We decorate and bond badges, game tiles and small circuit boards, which are now glued and paint-filled by hand.
We want a floor-standing machine that finds the parts by camera and dispenses the liquid itself, at two stations.

1. Each station takes a layer of parts on 340 x 320 mm. The parts are 1 to 20 mm thick and lie loose, at any angle.
2. One operator loads one station while the machine works at the other.
3. The liquid lands within 0.3 mm of the taught outline. Part surfaces vary by 1 mm in height and must not be scratched.
4. Two liquids, of up to 5 Pa s, are ready at once, with at least 150 ml of each. Changing one must not mean flushing long lines.
5. The head carries 3 kg, and moves at 800 mm/s across the stations and 300 mm/s up and down.
6. The hall's daylight changes through the shift. Part finding must not suffer.
7. Supply: 220 V single phase, 2 kW; shop air at 0.5 to 0.7 MPa through an 8 mm tube.
8. Floor space is 1.8 m wide and 2.2 m deep, and the height is at most 2.25 m.
9. The mass is at most 900 kg. We roll the machine to a new place now and then, and it must stand firm there.
10. A walkway runs behind it, without a fence. Nobody there may reach a moving part, even when pushing on the machine with 100 N.
11. An emergency stop halts all three directions of movement.
12. We need 150 machines a year, at no more than EUR 15,000 each for parts and labour.

## Design

## What the parts and the operator ask for

Two stations of 340 x 320 mm become two trays of 380 x 380 mm, 484 mm between centres. Both nozzles must reach both trays. They stand 60 mm apart, so the side travel is at least 484 + 380 + 60 = 924 mm; I take 950. Front to back I take 500 mm, so that the nozzles can withdraw 75 mm behind the trays and leave the cameras a free view.

For the drives I allow 5 m/s². The estimated moving masses, with 3 kg at the nozzles, are 5 kg vertically, 21 kg front to back and 30 kg sideways.

## Reaching two stations without sweeping over the operator

| Choice | Taken | Weighed against it | Why that loses |
|---|---|---|---|
| Layout | One arm that slides out through a slot in a rear wall | Bridge across both stations | Its beam sweeps over the tray being loaded |
| | | Trays that move | At 5 m/s², loose parts slide if friction is below 0.51; it also needs a second tray drive |
| Drive | Ball screws | Linear motors | Magnet tracks and scales strain the EUR 15,000 |
| | | Toothed belts | They stretch with load and length, against a 0.3 mm aim |
| Bed | Ground granite, 1,220 x 980 x 100 mm | Welded steel top | Needs stress relief and milling over 1.2 m |
| Dispensing | Jet valves, 0.5 to 3 mm above the part | Contact needles | A 1 mm height variation scratches parts or breaks the line |
| Cameras | One fixed above each tray | One on the head | It cannot photograph a tray while the head works at the other |

The price of the arm is its tail. Fully withdrawn it ends 875 mm behind the wall's face, 385 mm beyond the back panel.

## Three axes

| Axis | Screw, motor speed | Force needed | Rated thrust |
|---|---|---|---|
| X, sideways | 25 x 25, 1,920 rpm | (30 + 21) kg x 5 = 255 N | 2π x 0.88 x 2.4 / 0.025 = 531 N |
| Y, the arm | 16 x 20, 2,400 rpm | (21 + 3) kg x 5 = 120 N | 351 N from 1.27 N m |
| Z, the head | 12 x 10, 1,800 rpm | 5 kg x (9.8 + 5) = 74 N | 177 N from 0.32 N m |

The second mass for X and Y is the screw's own inertia. The long leads are needed: a 10 mm lead would ask 4,800 rpm of 3,000 rpm motors. Only Z can fall, so only Z has a brake. Its motor stands beside the screw and drives it by a belt, which keeps the head low.

Suppose all 21 kg hung at the nozzles with the arm fully out, 797 mm from the middle of its carriages. That is 164 N m. Over a 108 mm pitch and two rails, with the weight's share, each Y carriage sees about 0.8 kN against 11.4 kN. The X carriages, 156 mm apart, see about 0.6 kN against 17.8 kN.

The beam is a 100 x 50 mm hollow section. A 3 kg load on 743 mm of overhang bends it by F L³ / 3EI = 0.08 mm.

From full speed at peak thrust, X stops in about 10 mm and Y in 7 mm, before the motor rotors are counted. Between limit sensor and buffer they have 20 and 15 mm.

## Seeing the parts

A 20-megapixel, 1-inch camera with a 20 mm lens, about 1,050 mm above the tray, sees roughly 700 x 470 mm: 0.13 mm a pixel. Six LED bars shine through an opal ceiling. The cameras look through two ports in it, and their beam lies up among the lamps, so it throws no shadow on the sheet.

## Keeping glue out of the cable chains

A tank in the cabinet would need some 4 m of hose through both chains. Two 200 ml barrels clipped to the arm need 0.9 m at most, which passes over four times the flow at the same pressure and is changed from outside. The barrels lie flat, so a follower piston keeps air away from the outlet.

The arm's power, encoder, signal and air lines rise through the rear deck, pass one chain per horizontal axis and run on under the arm's cover. Its side notches are open at the edge, so it lifts off the wired arm once the barrels and clips are removed.

## The tail behind the machine

A box of two sheet pans and a clear pane encloses the whole sweep. The pane stands 100 mm behind the withdrawn arm, and 76 mm behind it with the buffer squeezed. The box comes off with eight screws.

## Pieces at 150 a year

This volume pays for no large dies, so sheet is cut and folded, and blocks are milled from plate.

| Pieces | Material | Process and what it asks |
|---|---|---|
| Base and hood frames | S235 tube, 60 x 60 x 3 and lighter | Sawn square, welded; rivet nuts where walls are too thin to tap |
| Skins, doors, covers | DC01, 1.2 to 2 mm | Laser cut, folded or rolled; side louvres punched |
| Roof corners | DC01, 1.2 mm | Pressed; the only skin with its own punch and die |
| Saddle, head, bearing blocks | 6061-T6 | Milled, anodised; shoulders and dowel holes locate them |
| Beam | 6061-T6 hollow extrusion | Sawn; rail seats, shoulder and front end milled in one setting |
| Tail guard | 5052 pans, 4 mm PET pane | Laser cut; pans folded, pane bent hot |
| Ceiling | Opal acrylic, 4 mm | Laser cut |

Granite, guides, screws, servos, valves, cameras and all controls but one small output board are bought.

## Putting it together and keeping it running

1. Weld and coat the base.
2. Set the granite on five levelling elements: three level it, two are run up to touch. Then fit the electrics.
3. Build the gantry on a bench. Second rails, ball nuts and tail blocks are tightened last, once they have settled. Lower it onto the granite.
4. Lower the welded hood over it. Its M10 bolts pass 18 mm holes, which take up scatter between the two weldments.
5. Add lights, cameras, skins, consoles and tail guard, then calibrate.

The X and Y grease nipples face the saddle's ends. The front ones are reached through the slot, the rear ones with the tail guard off, and the isolator is switched off for both.

## Check against the brief

1. **Stations: met.** Each tray leaves 380 x 364 mm free. The nozzles travel from 2 to 68 mm above it.
2. **Loading during work: missed until the arm is guarded.** The layout allows it, with the reservations below.
3. **0.3 mm: to be tested.** Pixel size and beam sag leave room for it, but 1 mm of height shifts a station's corner in the image by 233 / 1,050 = 0.22 mm, which must be corrected from the height sensor. The jet gap must be set to 1.5 mm: a surface 1 mm higher or lower then leaves 0.5 to 2.5 mm.
4. **Liquids: 150 ml met,** with 200 ml each. **Short lines: met,** with 0.9 m of hose at most. Jetting at 5 Pa s through a 0.5 mm nozzle is to be tested.
5. **Load and speed: met** by the table above.
6. **Daylight: to be tested.** The canopy is open at the front and flanks.
7. **Supply: power met, jetting at the lowest air pressure to be tested.** Motors 1,250 W, computer 150 W, lamps 120 W and monitor 20 W make 1,540 W. With drive losses of some 15% and the small 24 V loads it stays below 1.9 kW, and the moves take only 255 x 0.8 + 120 x 0.8 + 74 x 0.3 = 322 W of the motors' share. The air inlet takes an 8 mm tube. Regulators and jet valves are rated for 0.7 MPa; jetting at 0.5 MPa is to be tested.
8. **Size: met as drawn, to be checked with the trays apart.** 1,608 x 1,992 x 2,015 mm over louvres, screw heads and pulls, of 1,800 x 2,200 x 2,250 mm. Moving the trays and consoles apart, as below, may widen it by 192 mm at most.
9. **Mass: met on an estimate of 710 kg,** to be weighed; 15% more would still pass. **Rolling: missed on uneven floors, else to be tested.** Castors are rated at 250 kg; 900 kg spread evenly on four of the five is 225 kg each, but on an uneven floor two can carry almost all of it. Each must therefore be rated at 450 kg, half of 900, which may ask for a taller base. Four screw feet take over at rest. **Standing firm: met against tipping.** The hardest Y stop tips with 3 x 351 N x 0.88 m = 0.93 kN m; the granite alone holds with 352 kg x 9.81 x 0.355 m = 1.23 kN m. Sway is to be tested.
10. **Walkway: to be tested.** The box is closed, and I estimate that its pane gives 24 mm under 100 N. With the buffer squeezed that leaves 76 - 24 = 52 mm; a box 50 mm shallower would leave only 2 mm. The cabinet fans' blades, some 8 mm behind their slots, need a finger test too. ISO 13857 asks for 10 mm behind 6 mm slots but only 2 mm behind 4 mm ones, so the slots are 4 mm wide. Thirteen of them leave some 15% less open area than ten wide ones, which costs some air.
11. **Emergency stop: to be tested.** It brakes all axes, sets the Z brake, then cuts drive power. It has the front place on the right console, 436 mm behind the shelf's front edge. The rear place, at 895 mm, is a long reach, so only the reset lies there.
12. **Cost: not costed.** One arm for two stations, ball screws, bought granite and sheet with almost no dies serve it. Parts and labour must be added up before release, with the guards and castors still to come.

Weak spots I accept, or that must still be cured:

- Nothing stops the arm if a hand enters the working station. Clear screens must close the flanks, inside the consoles so that the buttons stay in reach, and light curtains must halt all axes when a hand nears the arm from the front, from the tray being loaded or through the slot. The curtains' places have to be worked out from the stopping time, and all this adds cost. The arm's hoses swing out to 599 mm from the middle, or 629 mm with a buffer squeezed, but the consoles begin at 612 mm, so they must move outwards or become narrower.
- With the left nozzle at the left tray's inner edge, the glue barrels on the arm's right overhang the other tray by 34 mm, and the hose loops by more. The trays must move apart until nothing does and the curtain between them stands far enough from the arm; how far has to be worked out, and the X travel grows with it.

- The Y screw is bare under the arm. The same screens and curtains must guard it.
- The nozzles can go 4 mm below the tray fences' tops, so the controller keeps them at least 8 mm above the tray within 10 mm of a fence. That leaves thin parts 354 mm of the tray's depth, against the 320 mm asked for.

The model that follows doesn't have the screens, light curtains, wider tray spacing, moved or narrower consoles, stronger castors and 1.5 mm jet gap yet. All six hold up its release.

design.py (build123d, millimetres) builds the pieces and their assembly, and ends with product, the parts list, where each made piece names the folder of its shop programs. Its other words: bodies: what moves as one, the first standing still; joins: how the copies of a body hold; joints: a tree, each at 0 in the pose drawn; holds_by: the pair that keeps a setting, or hand, or load; couples: gears, screws, belts and cables; springs: their two ends; cables: drawn only; order: each copy with the way it comes from, and how far; show: about six seconds of the product at work; yearly: how many are made in a year; spec: the ratings, loads, sizes and flows of such a product; drives: what moves each axis; tools: tool points with their payload; unit: two parts of one bought reducer or screw; tolerances: datums, sizes and fits that matter, by piece. Part 1 of 5:

FILE: design.py
"""Dual-station vision glue dispenser: a three-axis servo gantry on a granite bed, under a lit camera canopy."""

import math
from functools import cache
from types import SimpleNamespace as Sizes

from build123d import *


RIGHT, LEFT, REAR, FORE, UP, DOWN = (Vector(v) for v in ((1, 0, 0), (-1, 0, 0), (0, 1, 0), (0, -1, 0), (0, 0, 1), (0, 0, -1)))
SIDES = (-1, 1)
CUT = Mode.SUBTRACT

# ---------------------------------------------------------------- threads and sheet
PITCH = {3: 0.5, 4: 0.7, 5: 0.8, 6: 1, 8: 1.25, 10: 1.5, 12: 1.75, 16: 2}
CLEAR = {3: 3.4, 4: 4.5, 5: 5.5, 6: 6.6, 8: 9, 10: 11, 12: 13.5}
COUNTERBORE = {3: 6.5, 4: 7.5, 5: 9.5, 6: 11, 8: 14}
CAP_HEAD = {3: (5.5, 2.5), 4: (7, 3), 5: (8.5, 4), 6: (10, 5), 8: (13, 6), 10: (16, 8), 12: (18, 10)}  # ISO 4762: head, key
BUTTON_HEAD = {3: (5.7, 1.65, 2), 4: (7.6, 2.2, 2.5)}  # ISO 7380: head, height, key
SEMS_WASHER = (12, 1)  # ISO 10644: the large washer that is captive on an M4 cap screw
SKIN, THIN, STIFF = 1.5, 1.2, 2  # sheet gauges; the inner bend radius is one thickness
LEAD_IN = 0.5
DOWEL = {4: 10, 6: 16}  # ISO 2338 m6: diameter and length; half of each pin stands in either part
DOWEL_ZONE = 0.018  # position tolerance of dowel holes that lie close; those far apart are reamed through both pieces
DIAMOND = Sizes(shank=4.02, d=3.98, land=1, across=3.2, chamfer=0.4)  # each valve's upper pin
REAM = 0.2  # what the drill leaves for the reamer
G_QUARTER = (13.16, 1.337)  # pipe thread: diameter and pitch
RIVET_NUT = Sizes(hole=6.1, head=7.1, neck=3.7, long=8.7)  # countersunk M4, wherever a wall is too thin to tap

# ---------------------------------------------------------------- cabinet; the wall's face is y = 0
HALF, FRONT, BACK = 800, -680, 488.5
INNER = HALF - SKIN
SKIRT, UNDER, DECK = 76, 90, 642  # heights: corner skirts, underside and top of the base frame
TUBE, TUBE_WALL = 60, 3
CONSOLE_SLEEVE, HOOD_SLEEVE, SLEEVE_PLAY = (12, 7), (18, 11), 0.25  # welded through the rail where bolts pass
LEG_X, LEG_Y = INNER - TUBE / 2, (-605, BACK - TUBE / 2)
FRAME_FRONT, FLOOR = LEG_Y[0] - TUBE / 2, UNDER + TUBE
MID_Y, BED_RAIL_Y, MID_POST_X = -130, 270, 450
RAIL_Z = (UNDER + TUBE / 2, DECK - TUBE / 2)
FOOT_PLATE, CASTOR_AT, CASTOR_HOLES = 10, (110, 24), (64, 64)
FEET = [(-728, -545, 90), (728, -545, 90), (-728, 418, 0), (728, 418, 180)]  # x, y, way to the castor
MID_CASTOR = (0, -605)
WHEEL_D, WHEEL_W, TRAIL, SWIVEL = 65, 36, 28, (270, 180, 0, 0, 180)
SKIRT_X, SKIRT_Y = 700, (-385, 360)
LOUVRE, LOUVRE_Y, LOUVRE_Z = (120, 10, 4), (-434, -190), range(172, 581, 24)
RECESS, RECESS_AT = (303, 348, 110), (217, 330)
ISOLATOR_AT, INLET_AT, AIR_UNIT_AT = (70, 68), (-60, -100), (75, 40)  # in the recess
AIR_UNIT_HOLES, AIR_PORT = [(-28, 0), (28, 0)], (-38, 0, 25)
PANEL_SCREW_X = (-660, -220, 220, 660)
FAN_AT, FAN_HOLES = [(-400, 400), (400, 400)], 105
GUARD_X, GUARD_WIDE, GUARD_Y, GUARD_FLANGE = 367, 728, -600, (-7, 13)  # the screwed guard between the doors and the 220 V gear
GUARD_FOOT_SCREWS, GUARD_TOP_SCREWS = (-180, 180), (-20, 20)  # about the middle of each half, and of its bed pad
BAY = 612  # half the width between the corner posts, and between the consoles
DOOR, DOOR_GAP, DOOR_Z, DOOR_SWING = (607.5, 441, 22), 1.5, UNDER + 1.6, 136
PIVOT_X, PIVOT_Y, PIVOT_D, LUG = 579, FRONT + 12, 8, 4
LUG_Z = (UNDER - LUG, 534)
PULL, PULL_HOLE, PULL_X = (112, 42), (102, 36), 66
STIFFENER_X, STIFFENER_DEEP, CATCH_Y, CATCH_HOLES = 140, 36, -621, 30
SHELF_FRONT, SHELF_R, SHELF_Z = -1005, 125, (540, 640)
BRACKET, BRACKET_X, BRACKET_LONG = (30, 50), (304, 560), 355
DRAWER, DRAWER_Z, DRAWER_TRAVEL = (578, 61), 592, 180
SLIDE_W, SLIDE_Z, SLIDE_Y, SLIDE_HOLES = 9.5, 603, -860, (-96, 96)
SLIDE_X = BRACKET_X[0] - BRACKET[0] / 2
DRAWER_TRAY, DRAWER_FLOOR = (2 * (SLIDE_X - SLIDE_W), 290, 52), 566

# ---------------------------------------------------------------- bed, trays and consoles
BED_HALF, BED_REAR, BED_TOP, BED_THICK = 610, 300, 750, 100
PADS = [(-450, LEG_Y[0], 1), (450, LEG_Y[0], 1), (0, MID_Y, 1), (-450, BED_RAIL_Y, -1), (450, BED_RAIL_Y, -1)]
PAD_REACH, PAD_THICK, PAD_HOLE, PAD_TOP = 60, 8, 20, DECK - TUBE  # the wide hole takes up 4 of the weldment's scatter each way
LEVELLER, BED_WASHER = (45, BED_TOP - BED_THICK - PAD_TOP), (37, 13, 3)
TRAY, TRAY_THICK, TRAY_X, TRAY_Y = 380, 10, 242, -435
RUNNER, RUNNER_X, TRAY_SCREW_Y = 3, 92, 160
FENCE, FENCE_SCREW_X, FENCE_SINK = (276, 16, 6), 115, 3.2  # the controller lifts the nozzles over it, as over the work
CONSOLE = (HALF - BAY, -FRONT, BED_TOP - DECK)
CONSOLE_X, STRAP, STRAP_Y = (HALF + BAY) / 2, 6, (-455, -180)
STOP_Y, SOCKET_AT, BUTTON_Y, BUTTON_HOLE = -569, (-18, -280), (-110, -341, -417, -493), 22.3  # IEC 60947-5-1 holes; the stop is nearest to the operator
REGULATOR_Y, BLEED_X = (-255, -403, -551), -27
LEGEND, LEGEND_AT = (80, 466), (-6, -387)

# ---------------------------------------------------------------- hood
SLOT_HALF, SLOT_Z = BED_HALF + 5, (845, 1095)
CEILING, EAVES, CANOPY_FRONT, CANOPY_R = 1815, 1966, -940, 150
CORNER_X, CORNER_Y = HALF - CANOPY_R, CANOPY_FRONT + CANOPY_R
FASCIA_END, FASCIA_SCREW = CORNER_Y + 30, (CORNER_Y + 16, 1950)
RIM, GUSSET_R = 58, 130
SMALL, DEEP, LIGHT_WALL, BEARER = 40, 100, 2, 45  # hood tubes
POST_X, GIRDER_Z = INNER - SMALL / 2, EAVES - DEEP
WALL_RAIL_Z, BACK_RAIL_Z = (1120, CEILING - SMALL / 2), (1120, EAVES - SMALL / 2)
TOP_RAIL_Y, BEARER_X, ROOF_SCREW_Y = (-770, 380), 500, (-700, -200, 300)
SILL_Y, SILL_THICK, SILL_HIGH, HOOD_BOLT_Y = (SKIN + DEEP, BACK - SMALL), 4, 85, (200, 380)
SILL_WIDE, SILL_HOLE, HOOD_WASHER = 48, 18, (30, 10.5, 2.5)  # the two weldments may differ by 4.5 at each bolt
SIDE_SCREWS = Sizes(post=[(86, 708), (86, 902)], sill=[(257, 708), (437, 708)], back=[(BACK - 20, 1250)], girder=[(y, 1950) for y in (-730, -150, 440)])
APRON_SCREWS = [(s * 627, z) for s in SIDES for z in (773, 814)]
BACK_OPENING = 693
ROOF_INSET, ROOF_HIGH, EAVES_GAP = 55, BEARER + THIN, 0.3
MONITOR, MONITOR_Z, SCREEN, VESA = (360, 320, 42), 1362, (322, 280), 100
DIFFUSER, PORT, DIFFUSER_SCREW_X = 4, 48, (-437, -147, 0, 147, 437)
HANGER, BEAM_SECTION, BEAM_THICK = 110, (100, 32), 4  # the camera beam lies up among the lamps, and throws no shadow on the ceiling
BEAM_Z = CEILING + SKIN + DIFFUSER + HANGER
CAMERA, CAMERA_Z, CAMERA_HOLES, LENS = (29, 44, 59), -56, [(-10, 20), (10, 20)], (40, 60)
MOUNT_HOLES, MOUNT_FOOT = [(40, -12), (40, 12)], 8.5
LEDGE, LEDGE_Y, LEDGE_TOP, LAMP_PITCH, LAMP_SCREW_X = (25, 3), [TRAY_Y + s * 180 for s in SIDES], 1958, 110, 738
LAMP_Y, LAMP_TOP = [y + k * LAMP_PITCH for y in LEDGE_Y for k in (-1, 0, 1)], LEDGE_TOP - LEDGE[1]

# ---------------------------------------------------------------- gantry; u is x measured from the arm's middle
ARM_X = -40
X_REACH = 475
X_RANGE, Y_RANGE, Z_RANGE = (-X_REACH - ARM_X, X_REACH - ARM_X), (-55, 445), (-56, 10)
# Past each end of its range an axis trips a limit sensor, then meets a buffer; from full speed X brakes in 14, Y in 9 and Z in 1.
# Each buffer can be squeezed by a third of its height before its axis meets metal
END_X = Sizes(trip=2, meet=22, d=25, high=25, stud=(6, 12))
END_Y = Sizes(trip=2, meet=17, d=16, high=20, stud=(4, 8))
END_Z = Sizes(trip=(0.5, 1), meet=(1, 3), d=10, high=10, stud=(4, 8))  # below and above; the lower sensor and buffers keep the nozzles off the trays
DATUM_X, DATUM_Y, DATUM_Z = (5, 3), (3, 2), (4, 2)  # milled shoulders for each master rail and for the carriages: width and height
# Profile rails and carriages: sizes 20, 15 and miniature 15
GUIDE_X = Sizes(long=1230, w=20, h=17.5, waist=14.6, pitch=60, m=5, hole=6, head=9.5, sink=8.5, top=30, gap=4.6, wide=44, over=77.5, steel=50.5, holes=(36, 32), deep=6)
GUIDE_Y = Sizes(long=740, w=15, h=15, waist=11, pitch=60, m=4, hole=4.5, head=7.5, sink=5.3, top=28, gap=4.3, wide=34, over=61.4, steel=39.4, holes=(26, 26), deep=5)
GUIDE_Z = Sizes(long=162, w=15, h=10, waist=12.6, pitch=40, m=3, hole=3.5, head=6, sink=4.5, top=16, gap=4, wide=32, over=42.1, steel=26.7, holes=(20, 25), deep=4)
# Screw drives: z runs along the screw from its shoulder, with the motor at -z and the mounting face at y = -high
DRIVE_X = Sizes(
    d=25, lead=25, thread=1110, journal=(20, 53), end=(17, 25), tail=(20, 16), groove=(19, 1.3), pair=(42, 24), ring=27, lip=6, spacer=14, lock=(32, 11), floating=(42, 12),
    high=42, wide=76, crown=28, tail_crown=28, foot=(6, 30), pin=(6, 15), cap=(4, 20), cap_thick=6, buffer=None, guard=(66, 62, 16),
    nut=Sizes(d=47, long=45, flange=(74, 56, 12), sink=0, circle=60, m=6, turn=0, wide=74, low=-30, top=34, block=54, bolt=6, bolts=[(22, 24), (22, 47)], pins=[(22, 8), (22, 36)]),
    motor=Sizes(square=80, long=80, encoder=25, pilot=70, circle=90, m=6, flange=8, shaft=(19, 35), face=-117, plate=(104, 12), foot=(6, 46), pin=22), coupling=(44, -103, -56))
DRIVE_Y = Sizes(
    d=16, lead=20, thread=640, journal=(12, 36), end=(10, 15), tail=(10, 9), groove=(9.6, 1.1), pair=(28, 16), ring=17, lip=6, spacer=6, lock=(21, 8), floating=(22, 6),
    high=31, wide=44, crown=26, tail_crown=14, foot=(5, 16), pin=(4, 8), cap=(3, 13), cap_thick=4, buffer=-20, guard=(43, 42, 8),
    nut=Sizes(d=32, long=36, flange=(53, 38, 10), sink=4.5, circle=42, m=4, turn=90, wide=44, low=-28, top=32, block=44, bolt=5, bolts=[(s * 15, z) for s in SIDES for z in (19, 32)], pins=[(0, 8), (0, 36)]),
    motor=Sizes(square=60, long=82, encoder=23, pilot=50, circle=70, m=5, flange=7, shaft=(14, 30), face=-86, plate=(82, 12), foot=(5, 35), pin=16), coupling=(32, -72, -37))
DRIVE_Z = Sizes(
    d=12, lead=10, thread=128, journal=(8, 29), end=(6, 22), tail=None, pair=(22, 14), ring=11.5, lip=4, spacer=6, lock=(14, 6),
    high=40, wide=44, crown=17, foot=(4, 15), pin=(4, 8), cap=(3, 11), cap_thick=4, buffer=-20, guard=None,
    nut=Sizes(d=24, long=30, flange=(40, 30, 10), sink=0, circle=32, m=4, turn=0, wide=46, low=-16, top=16, block=30, bolt=4, bolts=[(s * 18, 24) for s in SIDES]),
    motor=Sizes(square=40, long=55, encoder=20, pilot=30, circle=46, m=4, flange=5, shaft=(8, 25), face=-22, plate=(44, 8), foot=(4, 12), pin=None))
BRAKE_LONG = 30
NUT_FLOAT = 0.5  # each nut settles on its screw once its housing is fixed; its flange screws are tightened last
BEARING_NIP = 0.3  # the outer rings stand proud of their block, so that the cap preloads the pair
PULLEY_TEETH, BELT_PITCH, BELT_WIDE, BELT_CENTRES, PULLEY_Z, PULLEY_HUB = 30, 2, 10, 49, -31, (18, 7)  # GT2 belt, 158 long
PULLEY_D = PULLEY_TEETH * BELT_PITCH / math.pi - 0.5
X_AXIS_Y, X_RAIL_Y, X_SHOULDER, X_CARRIAGE_U = 127, 78, -530, 65
X_BASE, X_BASE_LONG, X_BASE_Y, X_BASE_SINK = 12, 1330, (-105, 140), 6.5
X_BASE_HOLE = 7  # ISO 273 coarse: the granite's inserts are bonded in, and stray
X_BASE_TOP = BED_TOP + X_BASE
X_BASE_BOLTS = [(t * x, s * 62) for x in (190, 370, 550) for t in SIDES for s in SIDES]
X_NUT_U, X_NECK = 5, (15, 29)  # the nut housing's neck runs between the two screw covers, behind the screw
X_COVER = Sizes(ends=(-522, 596), half=41, high=74, foot=56.5, play=2, screws=[(x, s * 50) for s in SIDES for x in (-500, -210, 210, 500)])
X_STOP = Sizes(long=79, wide=40, high=72, nose=(37, 45), bolt=(47, 10), grip=49, buffer=58)  # its nose reaches over the saddle's foot
X_FLAG_LONG, X_HOME, X_SENSOR_Y = 40, -450, 136
X_LIMIT = X_REACH + END_X.trip + X_FLAG_LONG / 2
SADDLE, SADDLE_Z, FOOT_THICK = 200, X_BASE_TOP + GUIDE_X.top, 12
BRIDGE_W, BRIDGE_TOP, TUNNEL, BRIDGE_BOLT_U = 122, 852, 90, 14
X_STOP_X = X_REACH + END_X.meet + BRIDGE_W / 2 + END_X.high
FOOT_PINS, RISER_PINS = [(s * 47, 0) for s in SIDES], [(0, s * 78) for s in SIDES]
Y_RAIL_U, Y_CARRIAGE_Y, RISER_BOLT_U, RISER_BOLT_Y = 41, 54, 10, 92
RISER_BOLTS = [(RISER_BOLT_U, -RISER_BOLT_Y), (0, 0), (RISER_BOLT_U, RISER_BOLT_Y)]  # the end screws go in beside the grease nipples
ARM_UNDER, ARM_BOX, ARM_WALL, ARM_Y = 915, (100, 50), 6, (-80, 720)
ARM_LID = ARM_WALL + DATUM_Y[1]  # upper and lower wall as extruded; the lower one is milled
RISER_TOP, ARM_TOP = ARM_UNDER - GUIDE_Y.top, ARM_UNDER + ARM_BOX[1]
Y_RAIL_MID, Y_SHOULDER = 320, 625
Y_NUT_Y = Y_SHOULDER - DRIVE_Y.lip - END_Y.high - Y_RANGE[1] - END_Y.meet - DRIVE_Y.nut.flange[2]
COVER_W, COVER_Z, COVER_END = ARM_BOX[0] + 2 * SKIN, (913, 993), 820  # the tail runs out through the back panel, inside the tail guard
COVER_SCREWS, END_BLOCK, END_BOLTS = [(y, 940) for y in (-42, 330, 706)], 30, [(s * 18, y) for s in SIDES for y in (8, 22)]
Y_SENSOR_Y, Y_SENSOR_Z, Y_FLAG_LONG, Y_FLAG_Z = (11, 41, 85), 868, 26, 950
Y_FLAG_Y = [X_AXIS_Y + y + end + s * (END_Y.trip + Y_FLAG_LONG / 2) for s, y, end in zip(SIDES, Y_SENSOR_Y[1:], Y_RANGE)]
CHAIN_Y = Sizes(wide=50, thick=20, r=69, pitch=25, fixed=376, moving=100)
CHAIN_X = Sizes(wide=60, thick=25, r=80, pitch=30, fixed=245, moving=275)
CHAIN_U, CHAIN_Y_AT, CHAIN_X_AT, CHAIN_TAB = -100, 676, (113, 370), (24, 4)
CHAIN_TRAY, CHAIN_TRAY_BOLTS = 4, [(-68, -10), (-68, 10)]
CHAIN_BRACKET_SCREWS, CABLE_WINDOW, TUBE_WINDOW_U, TUBE_WINDOW_Y = [(555, 950), (595, 950)], (490, 976), 16, -25
JUNCTION_Y, JUNCTION_SCREWS = 140, [(0, -31), (0, 31)]
CONNECTOR_U, CONNECTOR_Y, CONNECTOR = (-36, -20), 60, (14, 48)  # for the Z motor's two flying leads
SPLITTER, SPLITTER_AT, SPLITTER_SCREWS, SPLITTER_PORTS = (34, 36, 18), (26, 50), [(-12.5, 8), (12.5, 8)], (-6, 6)
GLUE_U, GLUE_Y, GLUE_Z = 78, (240, -60), 942  # the outlets of the glue barrels for the left and the right valve
GLUE_BARREL = Sizes(d=40, bore=37, cap=46, tube=(30, 200), room=(18, 236), back=240, gauge=232, long=252)
GLUE_PISTON = Sizes(full=204, long=24, waist=36, lip=3, wall=1.5)  # drawn where it stands with 200 ml ahead of it
CLIP_WIDE, CLIP_STRIP, CLIP_SQUEEZE, AIR_NOTCH_Y = 16, 0.8, 0.4, 509
HEAD_PLATE, HEAD_Z, HEAD_FRONT, HEAD_R, HEAD_MOUTH, HEAD_SKIRT = 10, (844, 1083), -190, 18, 925, 850
HEAD_BACK = ARM_Y[0] - HEAD_PLATE
HEAD_BOLTS, HEAD_PINS = [(s * 36, z) for s in SIDES for z in (930, 948)], [(s * 44, ARM_TOP - ARM_LID / 2) for s in SIDES]
BELT_GUARD_Z, BELT_GUARD_DEEP = 1042, 34.5
HEAD_SCREW_Z, HEAD_FITTINGS = (880, 1056), [(-163, 1032), (-163, 967)]
Z_AXIS_U, Z_SHOULDER, Z_NUT_Z, Z_RAIL_MID, Z_CARRIAGE_Z = 22, 1020, 983, 933, (933, 976)
Z_SLIDE, Z_SLIDE_Z, Z_FLAG_Z, Z_FLAG_TIP = (46, 8), (868, Z_SHOULDER - DRIVE_Z.lip - END_Z.high - Z_RANGE[1] - END_Z.meet[1]), 910, (6, 11)
Z_SENSOR_U, Z_SENSOR_Z = -30, [Z_FLAG_Z + tip + end + s * trip for s, tip, end, trip in zip(SIDES, Z_FLAG_TIP, Z_RANGE, END_Z.trip)]
Z_STOP_HIGH, Z_STOP_STEP, Z_STOP_BOLT, Z_BUFFERS = 16, 8, 14, [(s * 16.5, -8.5) for s in SIDES]
Z_LUG, Z_LUG_Z = (14, 13, 8), HEAD_Z[0] - Z_STOP_STEP + END_Z.high - Z_RANGE[0] + END_Z.meet[0]  # two lugs on the slide land on the lower buffers
VALVE_ARM_Z, VALVE_ARM_BOLT, VALVE_ARM_PINS = 878, 12, [(-19, 5.5), (19, -5.5)]
BAR_BACK, BAR_THICK, BAR_Z = -194, 8, (852, 945)
NOZZLE_U, NOZZLE_Y, NOZZLE_Z = (-37, 23), -225, 821
WORK_THICK, JET_GAP = 1.6, 1  # a circuit board on the tray, and the nozzle's height above it
VALVE_SCREWS = [(-8.5, 66), (8.5, 66)]
VALVE_PIN_Z, FLANGE_SCREW_Y, FLANGE_SINK, PORT_SEAL = (52, 82), (-7, 7), 2, (5, 1.5, 1.2)  # O-ring: bore, cord and depth of its seat
SOLENOID_U, SOLENOID_SCREWS = (-67, 53), [(-10, 8), (10, 36)]
GAUGE_U, GAUGE_SCREWS, CLAMP_Z = -7, [(0, 858), (0, 916)], 932
MAST_U, MAST_HIGH, RACK = 60, 154, 4
SENSOR_HOLES = [(-9.5, 4), (9.5, 4)]

# ---------------------------------------------------------------- tail guard: a shut box on the back, round the whole sweep of the arm's tail
TAIL_HALF, TAIL_ROOM = 700, 100  # inside the pane: half the width, and the room behind the withdrawn arm
TAIL_FRONT, TAIL_BACK = BACK + THIN, COVER_END - Y_RANGE[0] + TAIL_ROOM
TAIL_DEEP, TAIL_SCREW_Z = TAIL_BACK - TAIL_FRONT, (RAIL_Z[1], BACK_RAIL_Z[0])  # it shares these rivet nuts with the rear and the back panel
TAIL_PAN = Sizes(flange=32, screw=20, rim=25, rivet=15, corner=20)  # each pan has a flange to the frame, and a rim for the pane
TAIL_Z = [z - s * TAIL_PAN.screw for s, z in zip(SIDES, TAIL_SCREW_Z)]
PANE = Sizes(thick=4, r=12, lip=35, screw_x=(-600, -300, 0, 300, 600), screw_y=(45, 225, 405))
TAIL_HOLE = CLEAR[6]  # for M4: takes up the scatter between base and hood, and lets the pane grow

# ---------------------------------------------------------------- backplate: width, height, depth and places (x, z)
BACKPLATE, BACKPLATE_Z, BACKPLATE_THICK = (1040, 376), 346, 4
BACKPLATE_SCREWS = [(s * MID_POST_X, z) for s in SIDES for z in (175, 520)]
BACKPLATE_WINDOWS = [(-319, 295), (250, 361)]
WINDOW = Sizes(backplate=(194, 32, 11), deck=(14, 84, 6), wing=(12, 50, 5))  # cable windows: two sizes and the corner
WING_WINDOWS = [(-678, 199), (725, 131)]
NOTCH = Sizes(side=(62, 18, 5), top=(44, 68, 6), air=(16, 18, 5))  # the arm cover's are open to its edge, so that it lifts off the wired arm
UNITS = {
    "drive": Sizes(size=(50, 160, 170), at=[(-410, 430), (-330, 430), (-250, 430)]),
    "supply": Sizes(size=(115, 215, 30), at=[(-140, 405), (-10, 405)]),
    "controller": Sizes(size=(160, 110, 35), at=[(170, 455)]),
    "computer": Sizes(size=(230, 150, 80), at=[(280, 252)]),
    "filter": Sizes(size=(55, 85, 40), at=[(-490, 240)]),
}
DIN_AT, DIN_LONG, DIN_SCREW_X = (-190, 210), 440, (-210, 210)
DIN_MODULES = {"breaker": (-360, 36, 78), "contactor": (-290, 45, 95), "relay": (-220, 45, 115), "terminals": (-100, 124, 50)}  # x, width, depth
EARTH_AT, EARTH_BAR_AT, EARTH_BAR_HOLES, EARTH_WAYS = (-490, 340), (-490, 440), 130, range(-54, 55, 9)
BASE_EARTH, BEAM_EARTH = (-640, 110), (-20, 548)  # the first lies beyond the rails, out of the carriages' way
BOARD, BOARD_AT, BOARD_HOLES, STANDOFF = (100, 70, 1.6), (370, 455), (90, 60), 10
BOARD_TERMINALS = {"supply": (-30, -27), "signals": (20, -27), "valves": (-24, 27), "brake": (14, 27), "dump": (30, 27)}


# ================================================================ features
def span(size):
    return (-size / 2, size / 2) if isinstance(size, (int, float)) else tuple(sorted(size))


def grid(a, b, z=0):
    """The four corners of an a by b hole pattern."""
    return [(s * a / 2, t * b / 2, z) for s in SIDES for t in SIDES]


def block(x, y, z, mode=Mode.ADD):
    """A box; each size is a centred width or a pair of limits."""
    limits = [span(s) for s in (x, y, z)]
    with Locations(tuple(low for low, _ in limits)):
        Box(*(high - low for low, high in limits), align=Align.MIN, mode=mode)


def pegs(points, way, d, long, mode=Mode.ADD):
    """A cylinder from each point along way."""
    with Locations(*(Plane(p, z_dir=way).location for p in points)):
        Cylinder(d / 2, long, align=(Align.CENTER, Align.CENTER, Align.MIN), mode=mode)


def disc(d, z0, z1, mode=Mode.ADD):
    pegs([(0, 0, min(z0, z1))], UP, d, abs(z1 - z0), mode)


def holes(points, way, d, deep):
    pegs(points, way, d, deep, CUT)


def tapped(points, way, m, deep):
    """Blind threads, with the core drilled three pitches deeper."""
    holes(points, way, m, deep)
    holes(points, way, m - PITCH[m], deep + 3 * PITCH[m])


def sunk(points, way, m, through, sink):
    """Counterbored clearance holes for cap screws."""
    holes(points, way, CLEAR[m], through)
    holes(points, way, COUNTERBORE[m], sink)


def lead_ins(points, way, d):
    with Locations(*(Plane(p, z_dir=way).location for p in points)):
        Cone(d / 2 + LEAD_IN, d / 2, LEAD_IN, align=(Align.CENTER, Align.CENTER, Align.MIN), mode=CUT)


def rivet_holes(points, way, wall):
    holes(points, way, RIVET_NUT.hole, wall)
    lead_ins(points, way, RIVET_NUT.hole)


def reamed(points, way, d, deep=None):
    """H7 holes for dowel pins; without a depth they take half a pin, and are drilled a little deeper than they are reamed."""
    holes(points, way, d, deep or DOWEL[d] / 2 + 1)
    if not deep:
        holes(points, way, d - REAM, DOWEL[d] / 2 + 1.6)
    lead_ins(points, way, d)


def seat(d, mouth, floor):
    """A bore on the z axis with a lead-in at its mouth; H7 where a bearing or pilot sits."""
    disc(d, mouth, floor, CUT)
    lead_ins([(0, 0, mouth)], UP if floor > mouth else DOWN, d)


def outline(*corners):
    """A sketch through corners (x, y) or (x, y, radius)."""
    points = [c[:2] for c in corners]
    area = sum(a[0] * b[1] - a[1] * b[0] for a, b in zip(points, points[1:] + points[:1]))
    with BuildSketch() as sketch:
        Polygon(*(points if area > 0 else points[::-1]), align=None)
        for x, y, r in (c for c in corners if len(c) == 3):
            fillet(sketch.vertices().sort_by_distance((x, y, 0))[0], r)
    return sketch.sketch


def oblong(x, y, r):
    (x0, x1), (y0, y1) = span(x), span(y)
    return outline((x0, y0, r), (x1, y0, r), (x1, y1, r), (x0, y1, r))


def hexagon(flats):
    with BuildSketch() as sketch:
        RegularPolygon(flats / 2, 6, major_radius=False)
    return sketch.sketch


def prism(sketch, axis, limits, mode=Mode.ADD):
    """Extrudes a sketch between two limits: one in (y, z) along "x", in (x, z) along "y", in (x, y) along "z"."""
    low, high = span(limits)
    plane = {"x": Plane.YZ.offset(low), "y": Plane.XZ.offset(-high), "z": Plane.XY.offset(low)}[axis]
    extrude(plane * sketch, high - low, dir=plane.z_dir, mode=mode)


def lathe(*corners, mode=Mode.ADD):
    """Revolves corners (diameter, z) about the z axis."""
    revolve(Plane.XZ * outline(*((d / 2, *rest) for d, *rest in corners)), Axis.Z, mode=mode)


def bent(points, t, r=None):
    """The section of a bent sheet: one skin runs through the points, and the metal lies to its left."""
    r, path = r or t, [Vector(p) for p in points]
    ways = [(b - a).normalized() for a, b in zip(path, path[1:])]
    near, far = [], []
    for p, a, b in zip(path, ways[:1] + ways, ways + ways[-1:]):
        q, turn = p + UP.cross(a + b) * (t / (1 + a.dot(b))), a.cross(b).Z
        radii = [(), ()] if abs(turn) < 1e-6 else [(r + t,), (r,)][:: 1 if turn > 0 else -1]
        near.append((p.X, p.Y, *radii[0]))
        far.append((q.X, q.Y, *radii[1]))
    return outline(*near, *far[::-1])


def channel(wide, high, t, r=None):
    return bent([(-wide / 2, high), (-wide / 2, 0), (wide / 2, 0), (wide / 2, high)], t, r)


def pan(x, y, high, t, open_front=False):
    """A folded tray on z = 0, with relieved, closed corners."""
    relief, gap = 2 * t + 0.5, t + 0.5
    prism(channel(x, high, t), "y", (-y / 2 + (0 if open_front else relief), y / 2 - relief))
    prism(bent([(0, 0), (y / 2, 0), (y / 2, high)], t) if open_front else channel(y, high, t), "x", x - 2 * relief)
    for s in SIDES:
        block((s * x / 2, s * (x / 2 - t)), y, (3 * t, high))
        if s > 0 or not open_front:
            block(x - 2 * gap, (s * y / 2, s * (y / 2 - t)), (3 * t, high))


def tube(axis, a, b, wall, limits):
    """Welded steel box section."""
    prism(oblong(a, b, 1.5 * wall), axis, limits)
    prism(oblong(a - 2 * wall, b - 2 * wall, 0.5 * wall), axis, limits, CUT)


def ring(outer, inner, z0, z1):
    with BuildPart() as part:
        disc(outer, z0, z1)
        disc(inner, z0, z1, CUT)
    return part.part


# ================================================================ base frame
CROSS_LONG = 2 * (INNER - TUBE)


def make_leg():
    with BuildPart() as part:
        tube("z", TUBE, TUBE, TUBE_WALL, (0, DECK - TUBE - UNDER))
    return part.part


def make_lower_side_rail():
    with BuildPart() as part:
        tube("y", TUBE, TUBE, TUBE_WALL, (LEG_Y[0] + TUBE / 2, LEG_Y[1] - TUBE / 2))
    return part.part


def make_upper_side_rail():
    with BuildPart() as part:
        tube("y", TUBE, TUBE, TUBE_WALL, (FRAME_FRONT, BACK))
        holes([(0, y, TUBE / 2) for y in STRAP_Y], DOWN, CONSOLE_SLEEVE[0] + SLEEVE_PLAY, TUBE)
        holes([(0, y, TUBE / 2) for y in HOOD_BOLT_Y], DOWN, HOOD_SLEEVE[0] + SLEEVE_PLAY, TUBE)
    return part.part


def make_console_sleeve():
    return ring(*CONSOLE_SLEEVE, 0, TUBE)


def make_hood_sleeve():
    return ring(*HOOD_SLEEVE, 0, TUBE)


def make_cross_rail():
    with BuildPart() as part:
        tube("x", TUBE, TUBE, TUBE_WALL, CROSS_LONG)
    return part.part


CATCH_SCREWS = [(s * STIFFENER_X + t * CATCH_HOLES / 2, CATCH_Y) for s in SIDES for t in SIDES]
GUARD_SCREWS = [(s * GUARD_X + x, GUARD_Y) for s in SIDES for x in GUARD_FOOT_SCREWS]


def make_front_rail():
    with BuildPart() as part:
        add(make_cross_rail())
        rivet_holes([(x, y - LEG_Y[0], TUBE / 2) for x, y in CATCH_SCREWS + GUARD_SCREWS], DOWN, TUBE_WALL)
    return part.part


def make_rear_rail():
    with BuildPart() as part:
        add(make_cross_rail())
        rivet_holes([(x, TUBE / 2, 0) for x in PANEL_SCREW_X], FORE, TUBE_WALL)
    return part.part


def make_mid_post():
    with BuildPart() as part:
        tube("z", TUBE, TUBE, TUBE_WALL, (0, DECK - TUBE - FLOOR))
        rivet_holes([(0, -TUBE / 2, z - FLOOR) for x, z in BACKPLATE_SCREWS if x > 0], REAR, TUBE_WALL)
    return part.part


BRACKET_Z = SHELF_Z[1] - STIFF - BRACKET[1] / 2


def make_shelf_bracket():
    with BuildPart() as part:
        tube("y", *BRACKET, LIGHT_WALL, (-BRACKET_LONG, 0))
        for s in SIDES:
            rivet_holes([(s * BRACKET[0] / 2, SLIDE_Y + y - FRAME_FRONT, SLIDE_Z - BRACKET_Z) for y in SLIDE_HOLES], LEFT * s, LIGHT_WALL)
    return part.part


def make_foot_plate():
    with BuildPart() as part:
        prism(Pos(0, CASTOR_AT[1]) * oblong((-50, CASTOR_AT[0] + 46), 90, 5), "z", FOOT_PLATE)
        disc(16, *span(FOOT_PLATE), CUT)
        with Locations(CASTOR_AT):
            holes(grid(*CASTOR_HOLES, -FOOT_PLATE / 2), UP, 8, FOOT_PLATE)
    return part.part


def make_castor_plate():
    with BuildPart() as part:
        prism(oblong(92, 92, 5), "z", (0, FOOT_PLATE))
        holes(grid(*CASTOR_HOLES), UP, 8, FOOT_PLATE)
    return part.part


def make_bed_pad():
    """Welded under its rail; a levelling element stands on it."""
    with BuildPart() as part:
        prism(oblong(90, (-20, PAD_REACH + 28), 5), "z", (-PAD_THICK, 0))
        holes([(0, PAD_REACH)], DOWN, PAD_HOLE, PAD_THICK)
        holes([(x, GUARD_Y - LEG_Y[0]) for x in GUARD_TOP_SCREWS], DOWN, 4, PAD_THICK)
    return part.part


def make_switchgear_guard():
    """One of two halves; each comes out through the doors once its four screws are undone."""
    (edge, back), high = GUARD_FLANGE, PAD_TOP - PAD_THICK - FLOOR - THIN
    with BuildPart() as part:
        prism(bent([(edge, 0), (back, 0), (back, high), (edge, high)], THIN), "x", GUARD_WIDE)
        holes([(x, 0) for x in GUARD_FOOT_SCREWS], UP, CLEAR[4], THIN)
        holes([(s * (PADS[1][0] - GUARD_X) + x, 0, high) for s in SIDES for x in GUARD_TOP_SCREWS], DOWN, CLEAR[5], THIN)
    return part.part


def make_floor():
    with BuildPart() as part:
        prism(oblong(CROSS_LONG - 10, (FRAME_FRONT + 6, BACK - 12), 3), "z", (0, THIN))
        for s in SIDES:
            prism(Pos(s * MID_POST_X, MID_Y) * oblong(TUBE + 12, TUBE + 12, 5), "z", (0, THIN), CUT)
        holes(CATCH_SCREWS + GUARD_SCREWS, UP, CLEAR[4], THIN)
    return part.part


DECK_WINDOW_X = CHAIN_X_AT[0] - CHAIN_X.fixed - 65


def make_rear_deck():
    """With its two wings it shuts the cabinet's top all round the bed."""
    outer, inner = CROSS_LONG / 2 + 7, BED_HALF - 20
    front, bay, rear = (y - CHAIN_X_AT[1] for y in (5, BED_RAIL_Y + 16, BACK - 12))
    half = [(inner, bay, 3), (inner, front, 3), (outer, front, 3), (outer, rear, 3)]
    with BuildPart() as part:
        prism(outline(*half, *((-x, y, r) for x, y, r in half[::-1])), "z", (0, STIFF))
        prism(Pos(DECK_WINDOW_X, 0) * oblong(*WINDOW.deck), "z", (0, STIFF), CUT)
        for x, y in WING_WINDOWS:
            prism(Pos(x, y - CHAIN_X_AT[1]) * oblong(*WINDOW.wing), "z", (0, STIFF), CUT)
        holes([(CHAIN_X_AT[0] + x, y) for x, y, _ in chain_holes(CHAIN_X, CHAIN_X.fixed)], UP, CLEAR[4], STIFF)
    return part.part


# ================================================================ cabinet skins
@cache
def louvre():
    long, wide, high = LOUVRE
    with BuildPart() as hood:
        prism(outline((-wide / 2, 0), (wide / 2, 0), (-wide / 2, high)), "x", long)
        prism(outline((-long / 2, 0), (long / 2, 0), (long / 2 - high, high), (high - long / 2, high)), "y", 2 * wide, Mode.INTERSECT)
    return hood.part


def side_panel_corners(side):
    rear = BACK + THIN
    corners = [(FRONT, SKIRT), (SKIRT_Y[0], SKIRT), (SKIRT_Y[0], UNDER), (SKIRT_Y[1], UNDER), (SKIRT_Y[1], SKIRT), (rear, SKIRT), (rear, DECK), (FRONT, DECK)]
    return [(side * y, z - SKIRT) for y, z in corners]


def side_panel(side):
    """Lies flat with its outside up; the louvres open downward."""
    with BuildPart() as part:
        prism(outline(*side_panel_corners(side)), "z", (0, SKIN))
        for level, mode in ((SKIN, Mode.ADD), (0, CUT)):
            with Locations(*((side * y, z - SKIRT, level) for y in LOUVRE_Y for z in LOUVRE_Z)):
                add(louvre(), mode=mode)
    return part.part


def make_right_side_panel():
    return side_panel(1)


def make_left_side_panel():
    with BuildPart() as part:
        add(side_panel(-1))
        with Locations((-RECESS_AT[0], RECESS_AT[1] - SKIRT)):
            block(RECESS[0] - 2 * SKIN, RECESS[1] - 2 * SKIN, (0, SKIN), CUT)
    return part.part


def make_recess():
    with BuildPart() as part:
        pan(*RECESS, SKIN)
        holes([(-RECESS[0] / 2, *ISOLATOR_AT)], RIGHT, BUTTON_HOLE, SKIN)
        holes([INLET_AT], UP, BUTTON_HOLE, SKIN)
        with Locations(AIR_UNIT_AT):
            holes(AIR_UNIT_HOLES, UP, CLEAR[4], SKIN)
            disc(26, 0, SKIN, CUT)
    return part.part


def make_right_corner_post():
    wide, deep = INNER - BAY, FRAME_FRONT - FRONT
    with BuildPart() as part:
        prism(bent([(0, deep), (0, 0), (wide, 0), (wide, deep)], SKIN), "z", (0, DECK - SKIRT))
        block((0, SKIRT_X - BAY), (0, deep), (0, UNDER - SKIRT), CUT)
    return part.part


def make_left_corner_post():
    return mirror(make_right_corner_post(), Plane.YZ)


def make_rear_panel():
    with BuildPart() as part:
        prism(oblong(2 * INNER - 1, (0, DECK - UNDER - 1), 2), "y", (0, THIN))
        holes([(x, 0, z - UNDER) for x in PANEL_SCREW_X for z in RAIL_Z], REAR, CLEAR[4], THIN)
        for x, z in FAN_AT:
            holes([(x + a, 0, z - UNDER + b) for a, b, _ in grid(FAN_HOLES, FAN_HOLES)], REAR, CLEAR[4], THIN)
            for row in range(-48, 49, 8):  # slots too narrow for a finger to reach the blades
                prism(Pos(x, z - UNDER + row) * oblong(round(2 * math.sqrt(56**2 - row**2)), 4, 1.5), "y", (0, THIN), CUT)
    return part.part


SHELF_DEEP = FRONT - SHELF_FRONT


def make_shelf_band():
    with BuildPart() as part:
        prism(channel(2 * HALF, SHELF_DEEP, SKIN, SHELF_R - SKIN), "z", (0, SHELF_Z[1] - SHELF_Z[0]))
        prism(Pos(0, DRAWER_Z - SHELF_Z[0]) * oblong(DRAWER[0] + 4, DRAWER[1] + 4, 2), "y", (0, SKIN), CUT)
    return part.part


def shelf_plate(thick):
    r = SHELF_R - SKIN
    with BuildPart() as part:
        prism(outline((-INNER, SKIN, r), (INNER, SKIN, r), (INNER, SHELF_DEEP), (-INNER, SHELF_DEEP)), "z", (0, thick))
    return part.part


def make_shelf_top():
    return shelf_plate(STIFF)


def make_shelf_bottom():
    return shelf_plate(THIN)


DOOR_X = DOOR_GAP + DOOR[0] / 2


def make_door():
    """One door serves both sides, turned over."""
    with BuildPart() as part:
        pan(*DOOR, SKIN)
        prism(Pos(PULL_X - DOOR_X, 0) * oblong(PULL_HOLE[1], PULL_HOLE[0], 1), "z", (0, SKIN), CUT)
        holes([(PIVOT_X - DOOR_X, -DOOR[1] / 2, PIVOT_Y - FRONT)], REAR, PIVOT_D + 0.3, DOOR[1])
    return part.part


def make_door_stiffener():
    with BuildPart() as part:
        prism(channel(50, STIFFENER_DEEP, SKIN), "y", DOOR[1] - 40)
    return part.part


def make_hinge_lug():
    with BuildPart() as part:
        prism(oblong((-12, BAY - PIVOT_X), (-10, 55), 2), "z", LUG)
        disc(PIVOT_D, -LUG / 2, LUG / 2, CUT)
    return part.part


HINGE_PIN = [(0, -3), (14, -3), (14, 0), (PIVOT_D + 0.03, 0), (PIVOT_D + 0.03, LUG), (PIVOT_D - 0.05, LUG + 0.3), (PIVOT_D - 0.05, 11), (PIVOT_D - 2, 12), (0, 12)]


def make_hinge_pin():
    with BuildPart() as part:
        lathe(*HINGE_PIN)
    return part.part


def make_drawer_front():
    with BuildPart() as part:
        prism(oblong(*DRAWER, 2), "z", (0, SKIN))
        prism(oblong(*PULL_HOLE, 1), "z", (0, SKIN), CUT)
    return part.part


DRAWER_Y = SHELF_FRONT + SKIN + DRAWER_TRAY[1] / 2


def make_drawer_tray():
    with BuildPart() as part:
        pan(*DRAWER_TRAY, SKIN, open_front=True)
        holes([(-DRAWER_TRAY[0] / 2, SLIDE_Y + y - DRAWER_Y, SLIDE_Z - DRAWER_FLOOR) for y in SLIDE_HOLES], RIGHT, CLEAR[4], DRAWER_TRAY[0])
    return part.part


def console(openings):
    """Lies on its top, so that x is reversed; openings are (x, y, d) as the operator sees them."""
    with BuildPart() as part:
        with Locations((0, FRONT / 2)):
            add(console_pan())
        for x, y, d in openings:
            holes([(-x, y)], UP, d, SKIN)
    return part.part


@cache
def console_pan():
    with BuildPart() as part:
        pan(*CONSOLE, SKIN)
    return part.part


AIR_OPENINGS = [(x, y, d) for y in REGULATOR_Y for x, d in ((0, 16.3), (BLEED_X, 8.3))]


def make_left_console():
    return console(AIR_OPENINGS)


def make_right_console():
    return console([(0, y, BUTTON_HOLE) for y in (STOP_Y, *BUTTON_Y)] + [(*SOCKET_AT, BUTTON_HOLE)])


def make_console_strap():
    with BuildPart() as part:
        block(CONSOLE[0] - 2 * SKIN, 30, (0, STRAP))
        holes([(s * (LEG_X - CONSOLE_X), 0) for s in SIDES], UP, 6, STRAP)
    return part.part


def make_regulator_plate():
    with BuildPart() as part:
        prism(Pos(*LEGEND_AT) * oblong(*LEGEND, 4), "z", (0, SKIN))
        for x, y, d in AIR_OPENINGS:
            holes([(x, y)], UP, d, SKIN)
    return part.part


# ================================================================ bed and trays
TRAY_SCREWS = grid(2 * RUNNER_X, 2 * TRAY_SCREW_Y)
FENCE_Y = (TRAY - FENCE[1]) / 2
BED_INSERTS = [  # thread, depth, way, places
    (12, 28, UP, [(x, y + way * PAD_REACH, -BED_THICK) for x, y, way in PADS]),
    (6, 15, DOWN, [(x, X_AXIS_Y + y, 0) for x, y in X_BASE_BOLTS]),
    (6, 15, DOWN, [(s * TRAY_X + x, TRAY_Y + y, 0) for s in SIDES for x, y, _ in TRAY_SCREWS]),
    *((16, 32, LEFT * s, [(s * BED_HALF, y, -BED_THICK / 2) for y in (FRONT + 200, BED_REAR - 200)]) for s in SIDES),  # for lifting eyes
]


def make_bed():
    with BuildPart() as part:
        block(2 * BED_HALF, (FRONT, BED_REAR), (-BED_THICK, 0))
        chamfer(part.edges(), 1.5)
        for m, deep, way, points in BED_INSERTS:
            holes(points, way, m, deep)
    return part.part


def make_tray():
    with BuildPart() as part:
        prism(oblong(TRAY, TRAY, 3), "z", (-TRAY_THICK, 0))
        sunk(TRAY_SCREWS, DOWN, 6, TRAY_THICK, 6.5)
        holes([(s * (TRAY / 2 - 15), y) for s in SIDES for y in (-TRAY_SCREW_Y, 0, TRAY_SCREW_Y)], DOWN, 5, TRAY_THICK)  # for work stops
        holes([(s * FENCE_SCREW_X, FENCE_Y) for s in SIDES], DOWN, 3, TRAY_THICK)
    return part.part


def make_tray_runner():
    with BuildPart() as part:
        prism(oblong(28, TRAY + 24, 3), "z", (0, RUNNER))
        holes([(0, s * TRAY_SCREW_Y) for s in SIDES], UP, CLEAR[6], RUNNER)
    return part.part

def make_tray_fence():
    with BuildPart() as part:
        block(FENCE[0], FENCE[1], (0, FENCE[2]))
        sunk([(s * FENCE_SCREW_X, 0, FENCE[2]) for s in SIDES], DOWN, 3, FENCE[2], FENCE_SINK)
    return part.part


# ================================================================ hood frame
HOOD_RAIL_LONG = 2 * (INNER - SMALL)


def make_front_post():
    with BuildPart() as part:
        tube("z", SMALL, DEEP, LIGHT_WALL, (0, GIRDER_Z - DECK))
        for s in SIDES:
            rivet_holes([(s * SMALL / 2, y - SKIN - DEEP / 2, z - DECK) for y, z in SIDE_SCREWS.post], LEFT * s, LIGHT_WALL)
    return part.part


def make_back_post():
    with BuildPart() as part:
        tube("z", SMALL, SMALL, LIGHT_WALL, (0, GIRDER_Z - DECK))
        for s in SIDES:
            rivet_holes([(s * SMALL / 2, 0, z - DECK) for _, z in SIDE_SCREWS.back], LEFT * s, LIGHT_WALL)
    return part.part


def make_girder():
    with BuildPart() as part:
        tube("y", SMALL, DEEP, LIGHT_WALL, (CORNER_Y, BACK))
        for s in SIDES:
            rivet_holes([(s * SMALL / 2, y, z - GIRDER_Z - DEEP / 2) for y, z in (FASCIA_SCREW, *SIDE_SCREWS.girder)], LEFT * s, LIGHT_WALL)
    return part.part


def make_top_rail():
    with BuildPart() as part:
        tube("x", SMALL, SMALL, LIGHT_WALL, HOOD_RAIL_LONG)
    return part.part


def hood_rail(screws):
    with BuildPart() as part:
        add(make_top_rail())
        rivet_holes([(x, SMALL / 2, 0) for x in screws], FORE, LIGHT_WALL)
    return part.part


def make_wall_rail():
    return hood_rail(span(VESA))


def make_back_rail():
    return hood_rail(PANEL_SCREW_X)


def make_roof_bearer():
    with BuildPart() as part:
        tube("y", BEARER, BEARER, LIGHT_WALL, (TOP_RAIL_Y[0] - SMALL / 2, TOP_RAIL_Y[1] + SMALL / 2))
        rivet_holes([(0, y, BEARER / 2) for y in ROOF_SCREW_Y], DOWN, LIGHT_WALL)
    return part.part


def make_right_sill():
    with BuildPart() as part:
        prism(bent([(-SILL_WIDE, 0), (0, 0), (0, SILL_HIGH)], SILL_THICK), "y", SILL_Y)
        prism(oblong((-2 * SILL_WIDE, -SMALL), (0, HOOD_BOLT_Y[0] - 24), 4), "z", (0, SILL_THICK), CUT)  # passes the X motor as the hood comes down
        holes([(-TUBE / 2, y) for y in HOOD_BOLT_Y], UP, SILL_HOLE, SILL_THICK)
        holes([(0, y, z - DECK) for y, z in SIDE_SCREWS.sill], LEFT, 4, SILL_THICK)
    return part.part


def make_left_sill():
    return mirror(make_right_sill(), Plane.YZ)


def make_lamp_ledge():
    leg, wall = LEDGE
    with BuildPart() as part:
        prism(outline((0, 0), (leg, 0), (leg, wall), (wall, wall), (wall, leg), (0, leg)), "y", 2 * LAMP_PITCH + 24)
        holes([(INNER - SMALL - LAMP_SCREW_X, k * LAMP_PITCH) for k in (-1, 0, 1)], UP, 3, wall)
    return part.part


def make_camera_beam():
    with BuildPart() as part:
        prism(channel(*BEAM_SECTION, BEAM_THICK), "x", HOOD_RAIL_LONG)
        for s in SIDES:
            prism(Pos(s * TRAY_X, 0) * oblong((-PORT / 2, 31), PORT, 4), "z", (0, BEAM_THICK), CUT)
            holes([(s * TRAY_X + x, y) for x, y in MOUNT_HOLES], UP, 3, BEAM_THICK)
        holes([(x, 0) for x in DIFFUSER_SCREW_X], UP, 4, BEAM_THICK)
    return part.part


def make_camera_mount():
    """It hangs through the beam and ends above the lens, whose rings are free all round."""
    face, low = CAMERA[0] / 2, CAMERA_Z + 10
    with BuildPart() as part:
        prism(outline((face, low), (face + 8, low), (face + 8, 0, 7), (48, 0), (48, MOUNT_FOOT), (face, MOUNT_FOOT)), "y", 40)
        holes(MOUNT_HOLES, UP, CLEAR[3], MOUNT_FOOT)
        holes([(face, y, CAMERA_Z + z) for y, z in CAMERA_HOLES], RIGHT, CLEAR[3], 8)
    return part.part


MONITOR_STRAP_SCREWS = [(x, z - MONITOR_Z) for x in span(VESA) for z in WALL_RAIL_Z]


def make_monitor_strap():
    with BuildPart() as part:
        prism(oblong(VESA + 30, (WALL_RAIL_Z[0] - 15 - MONITOR_Z, WALL_RAIL_Z[1] + 15 - MONITOR_Z), 5), "y", (0, STIFF))
        holes([(x, 0, z) for x, z, *_ in MONITOR_STRAP_SCREWS + grid(VESA, VESA)], REAR, CLEAR[4], STIFF)  # VESA 100
    return part.part


# ================================================================ hood skins
def portal(half, high, opening):
    """A panel that stands on two legs, open from the deck to the top of the slot."""
    top = SLOT_Z[1] - DECK
    return outline((-half, 0), (-opening, 0), (-opening, top, 6), (opening, top, 6), (opening, 0), (half, 0), (half, high), (-half, high))


def make_wall():
    with BuildPart() as part:
        prism(portal(INNER, CEILING - DECK, SLOT_HALF), "y", (0, SKIN))
        prism(Pos(0, MONITOR_Z - DECK) * oblong(MONITOR[0] + 2, MONITOR[1] + 2, 2), "y", (0, SKIN), CUT)
        holes([(x, 0, z - DECK) for x, z in APRON_SCREWS], REAR, CLEAR[4], SKIN)
    return part.part


def make_apron():
    high = SLOT_Z[0] - BED_TOP
    with BuildPart() as part:
        prism(bent([(14, high), (0, high), (0, 0)], STIFF), "x", 2 * BED_HALF + 60)
        rivet_holes([(x, 0, z - BED_TOP) for x, z in APRON_SCREWS], REAR, STIFF)
    return part.part


def make_back_panel():
    with BuildPart() as part:
        prism(portal(INNER - 0.5, EAVES - DECK, BACK_OPENING), "y", (0, THIN))
        holes([(x, 0, z - DECK) for x in PANEL_SCREW_X for z in BACK_RAIL_Z], REAR, CLEAR[4], THIN)
    return part.part


SIDE_SCREW_LIST = [p for row in vars(SIDE_SCREWS).values() for p in row]


def make_hood_side():
    rear, under, top = BACK + THIN, CEILING - DECK, EAVES - DECK
    with BuildPart() as part:
        prism(outline((0, 0), (rear, 0), (rear, top), (FASCIA_END, top), (FASCIA_END, under), (0, under, GUSSET_R)), "x", SKIN)
        holes([(SKIN / 2, y, z - DECK) for y, z in SIDE_SCREW_LIST], LEFT, CLEAR[4], SKIN)
    return part.part


def make_fascia():
    with BuildPart() as part:
        prism(channel(2 * HALF, FASCIA_END - CANOPY_FRONT, SKIN, CANOPY_R - SKIN), "z", (0, EAVES - CEILING))
        holes([(HALF, FASCIA_SCREW[0] - CANOPY_FRONT, FASCIA_SCREW[1] - CEILING)], LEFT, CLEAR[4], 2 * HALF)
    return part.part


def canopy_plan(inset, rear):
    x, y, r = HALF - inset, CANOPY_FRONT + inset, CANOPY_R - inset
    return outline((-x, y, r), (x, y, r), (x, rear), (-x, rear))


def make_canopy_rim():
    with BuildPart() as part:
        prism(canopy_plan(SKIN, SKIN), "z", (0, SKIN))
        prism(canopy_plan(RIM, SKIN), "z", (0, SKIN), CUT)
    return part.part


def make_gusset():
    lap = GUSSET_R + 15
    with BuildPart() as part:
        prism(bent([(0, -lap), (0, 0), (-lap, 0)], SKIN, GUSSET_R - SKIN), "x", RIM)
    return part.part


def make_gusset_cheek():
    with BuildPart() as part:
        block(SKIN, (25 - GUSSET_R, 0), (25 - GUSSET_R, 0))
        holes([(SKIN / 2, -GUSSET_R, -GUSSET_R)], LEFT, 2 * GUSSET_R, SKIN)
    return part.part


def make_ceiling():
    with BuildPart() as part:
        prism(canopy_plan(RIM - 12, 30), "z", (0, DIFFUSER))
        for s in SIDES:
            prism(Pos(s * TRAY_X, TRAY_Y) * oblong(PORT, PORT, 4), "z", (0, DIFFUSER), CUT)
        holes([(x, TRAY_Y) for x in DIFFUSER_SCREW_X], UP, CLEAR[5], DIFFUSER)
    return part.part


def roof_section(flat):
    """From the flat top, that far in from the eaves, out and down the bevel."""
    drop = THIN * ROOF_INSET / math.hypot(ROOF_INSET, ROOF_HIGH)
    return bent([(0, drop + 0.05), (-ROOF_INSET, ROOF_HIGH), (-flat, ROOF_HIGH)], THIN)


def roof_bevel(start, end, mitres):
    """A bevel along y with its eaves on x = 0; each mitred end has an ear that runs out to the hip."""
    with BuildPart() as part:
        prism(roof_section(CANOPY_R), "y", (start, end))
        slope = part.faces().filter_by(GeomType.PLANE).filter_by(lambda f: f.normal_at().X > 0.1 and f.normal_at().Z > 0.1)[0]
        top, low = slope.vertices().sort_by(Axis.Z)[-1], slope.vertices().sort_by(Axis.Z)[0]
        for way in mitres:
            y = end if way > 0 else start
            root, eave = Vector(top.X, y, top.Z), Vector(low.X, y, low.Z)
            root += (eave - root).normalized() * THIN
            ear = Face(Wire.make_polygon([root, root + REAR * (way * 1.5), eave + REAR * (way * (ROOF_INSET + 0.5)), eave]))
            extrude(ear, THIN, dir=-slope.normal_at())
    return part.part


def make_roof():
    """Drawn about the middle between the centres of its round corners."""
    rear = BACK + THIN - CORNER_Y
    hip = ROOF_INSET + 2
    with BuildPart() as part:
        block(2 * CORNER_X, (0, rear - CANOPY_R), (BEARER, ROOF_HIGH))
        add(Pos(HALF, 0) * roof_bevel(0, rear - hip, [1]))
        add(Pos(-HALF, 0) * Rot(Z=180) * roof_bevel(hip - rear, 0, [-1]))
        add(Pos(0, rear) * Rot(Z=90) * roof_bevel(hip - HALF, HALF - hip, SIDES))
        add(Pos(0, -CANOPY_R) * Rot(Z=-90) * roof_bevel(-CORNER_X, CORNER_X, []))
        holes([(s * BEARER_X, y - CORNER_Y, BEARER) for s in SIDES for y in ROOF_SCREW_Y], UP, CLEAR[4], THIN)
    return part.part


def make_roof_corner():
    """A pressed quarter cone; its eaves are trimmed plumb and level."""
    section = roof_section(CANOPY_R)
    under, over = section.vertices().sort_by(Axis.Y)[:2]
    with BuildPart() as part:
        for sketch in (section, outline((under.X, under.Y), (over.X, under.Y), (over.X, over.Y))):
            revolve(Plane.XZ * Pos(CANOPY_R, 0) * sketch, Axis.Z, 90)
        disc(3 * CANOPY_R, 0, EAVES_GAP, CUT)
    return part.part


# ================================================================ tail guard
def pane_screws(*heights):
    """The three sides of the guard: the way each faces, and its screws' places on the pans' rims."""
    sides = {name: (RIGHT * s, [(s * TAIL_HALF, y) for y in PANE.screw_y]) for name, s in zip(("left", "right"), SIDES)}
    sides["back"] = (REAR, [(x, TAIL_DEEP) for x in PANE.screw_x])
    return {name: (way, [(x, y, z) for z in heights for x, y in points]) for name, (way, points) in sides.items()}


def make_tail_guard_pan():
    """The guard's floor; turned over, it is the lid."""
    p, bend = TAIL_PAN, 2 * SKIN
    half, rear, r = TAIL_HALF - bend, TAIL_DEEP - bend, PANE.r - bend
    with BuildPart() as part:
        prism(outline((-half, bend), (half, bend), (half, rear, r), (-half, rear, r)), "z", (0, SKIN))
        prism(channel(2 * TAIL_HALF, p.rim, SKIN), "y", (bend + SKIN, TAIL_DEEP - p.corner))
        prism(bent([(bend, 0), (TAIL_DEEP, 0), (TAIL_DEEP, p.rim)], SKIN), "x", 2 * (TAIL_HALF - p.corner))
        prism(bent([(SKIN, -p.flange), (SKIN, 0), (p.corner, 0)], SKIN), "x", 2 * (half - SKIN))
        holes([(x, 0, -p.screw) for x in PANEL_SCREW_X], REAR, TAIL_HOLE, SKIN)
        for way, points in pane_screws(p.rivet).values():
            rivet_holes(points, -way, SKIN)
    return part.part


def make_tail_guard_pane():
    """Clear sheet, bent hot round both pans; its lips lie on the back panel and stiffen its ends."""
    half, high = TAIL_HALF + PANE.thick, TAIL_Z[1] - TAIL_Z[0]
    right = [(half + PANE.lip, PANE.thick), (half, PANE.thick), (half, TAIL_DEEP + PANE.thick)]
    with BuildPart() as part:
        prism(bent(right + [(-x, y) for x, y in right[::-1]], PANE.thick, PANE.r), "z", (0, high))
        for way, points in pane_screws(TAIL_PAN.rivet, high - TAIL_PAN.rivet).values():
            holes(points, way, TAIL_HOLE, PANE.thick)
    return part.part
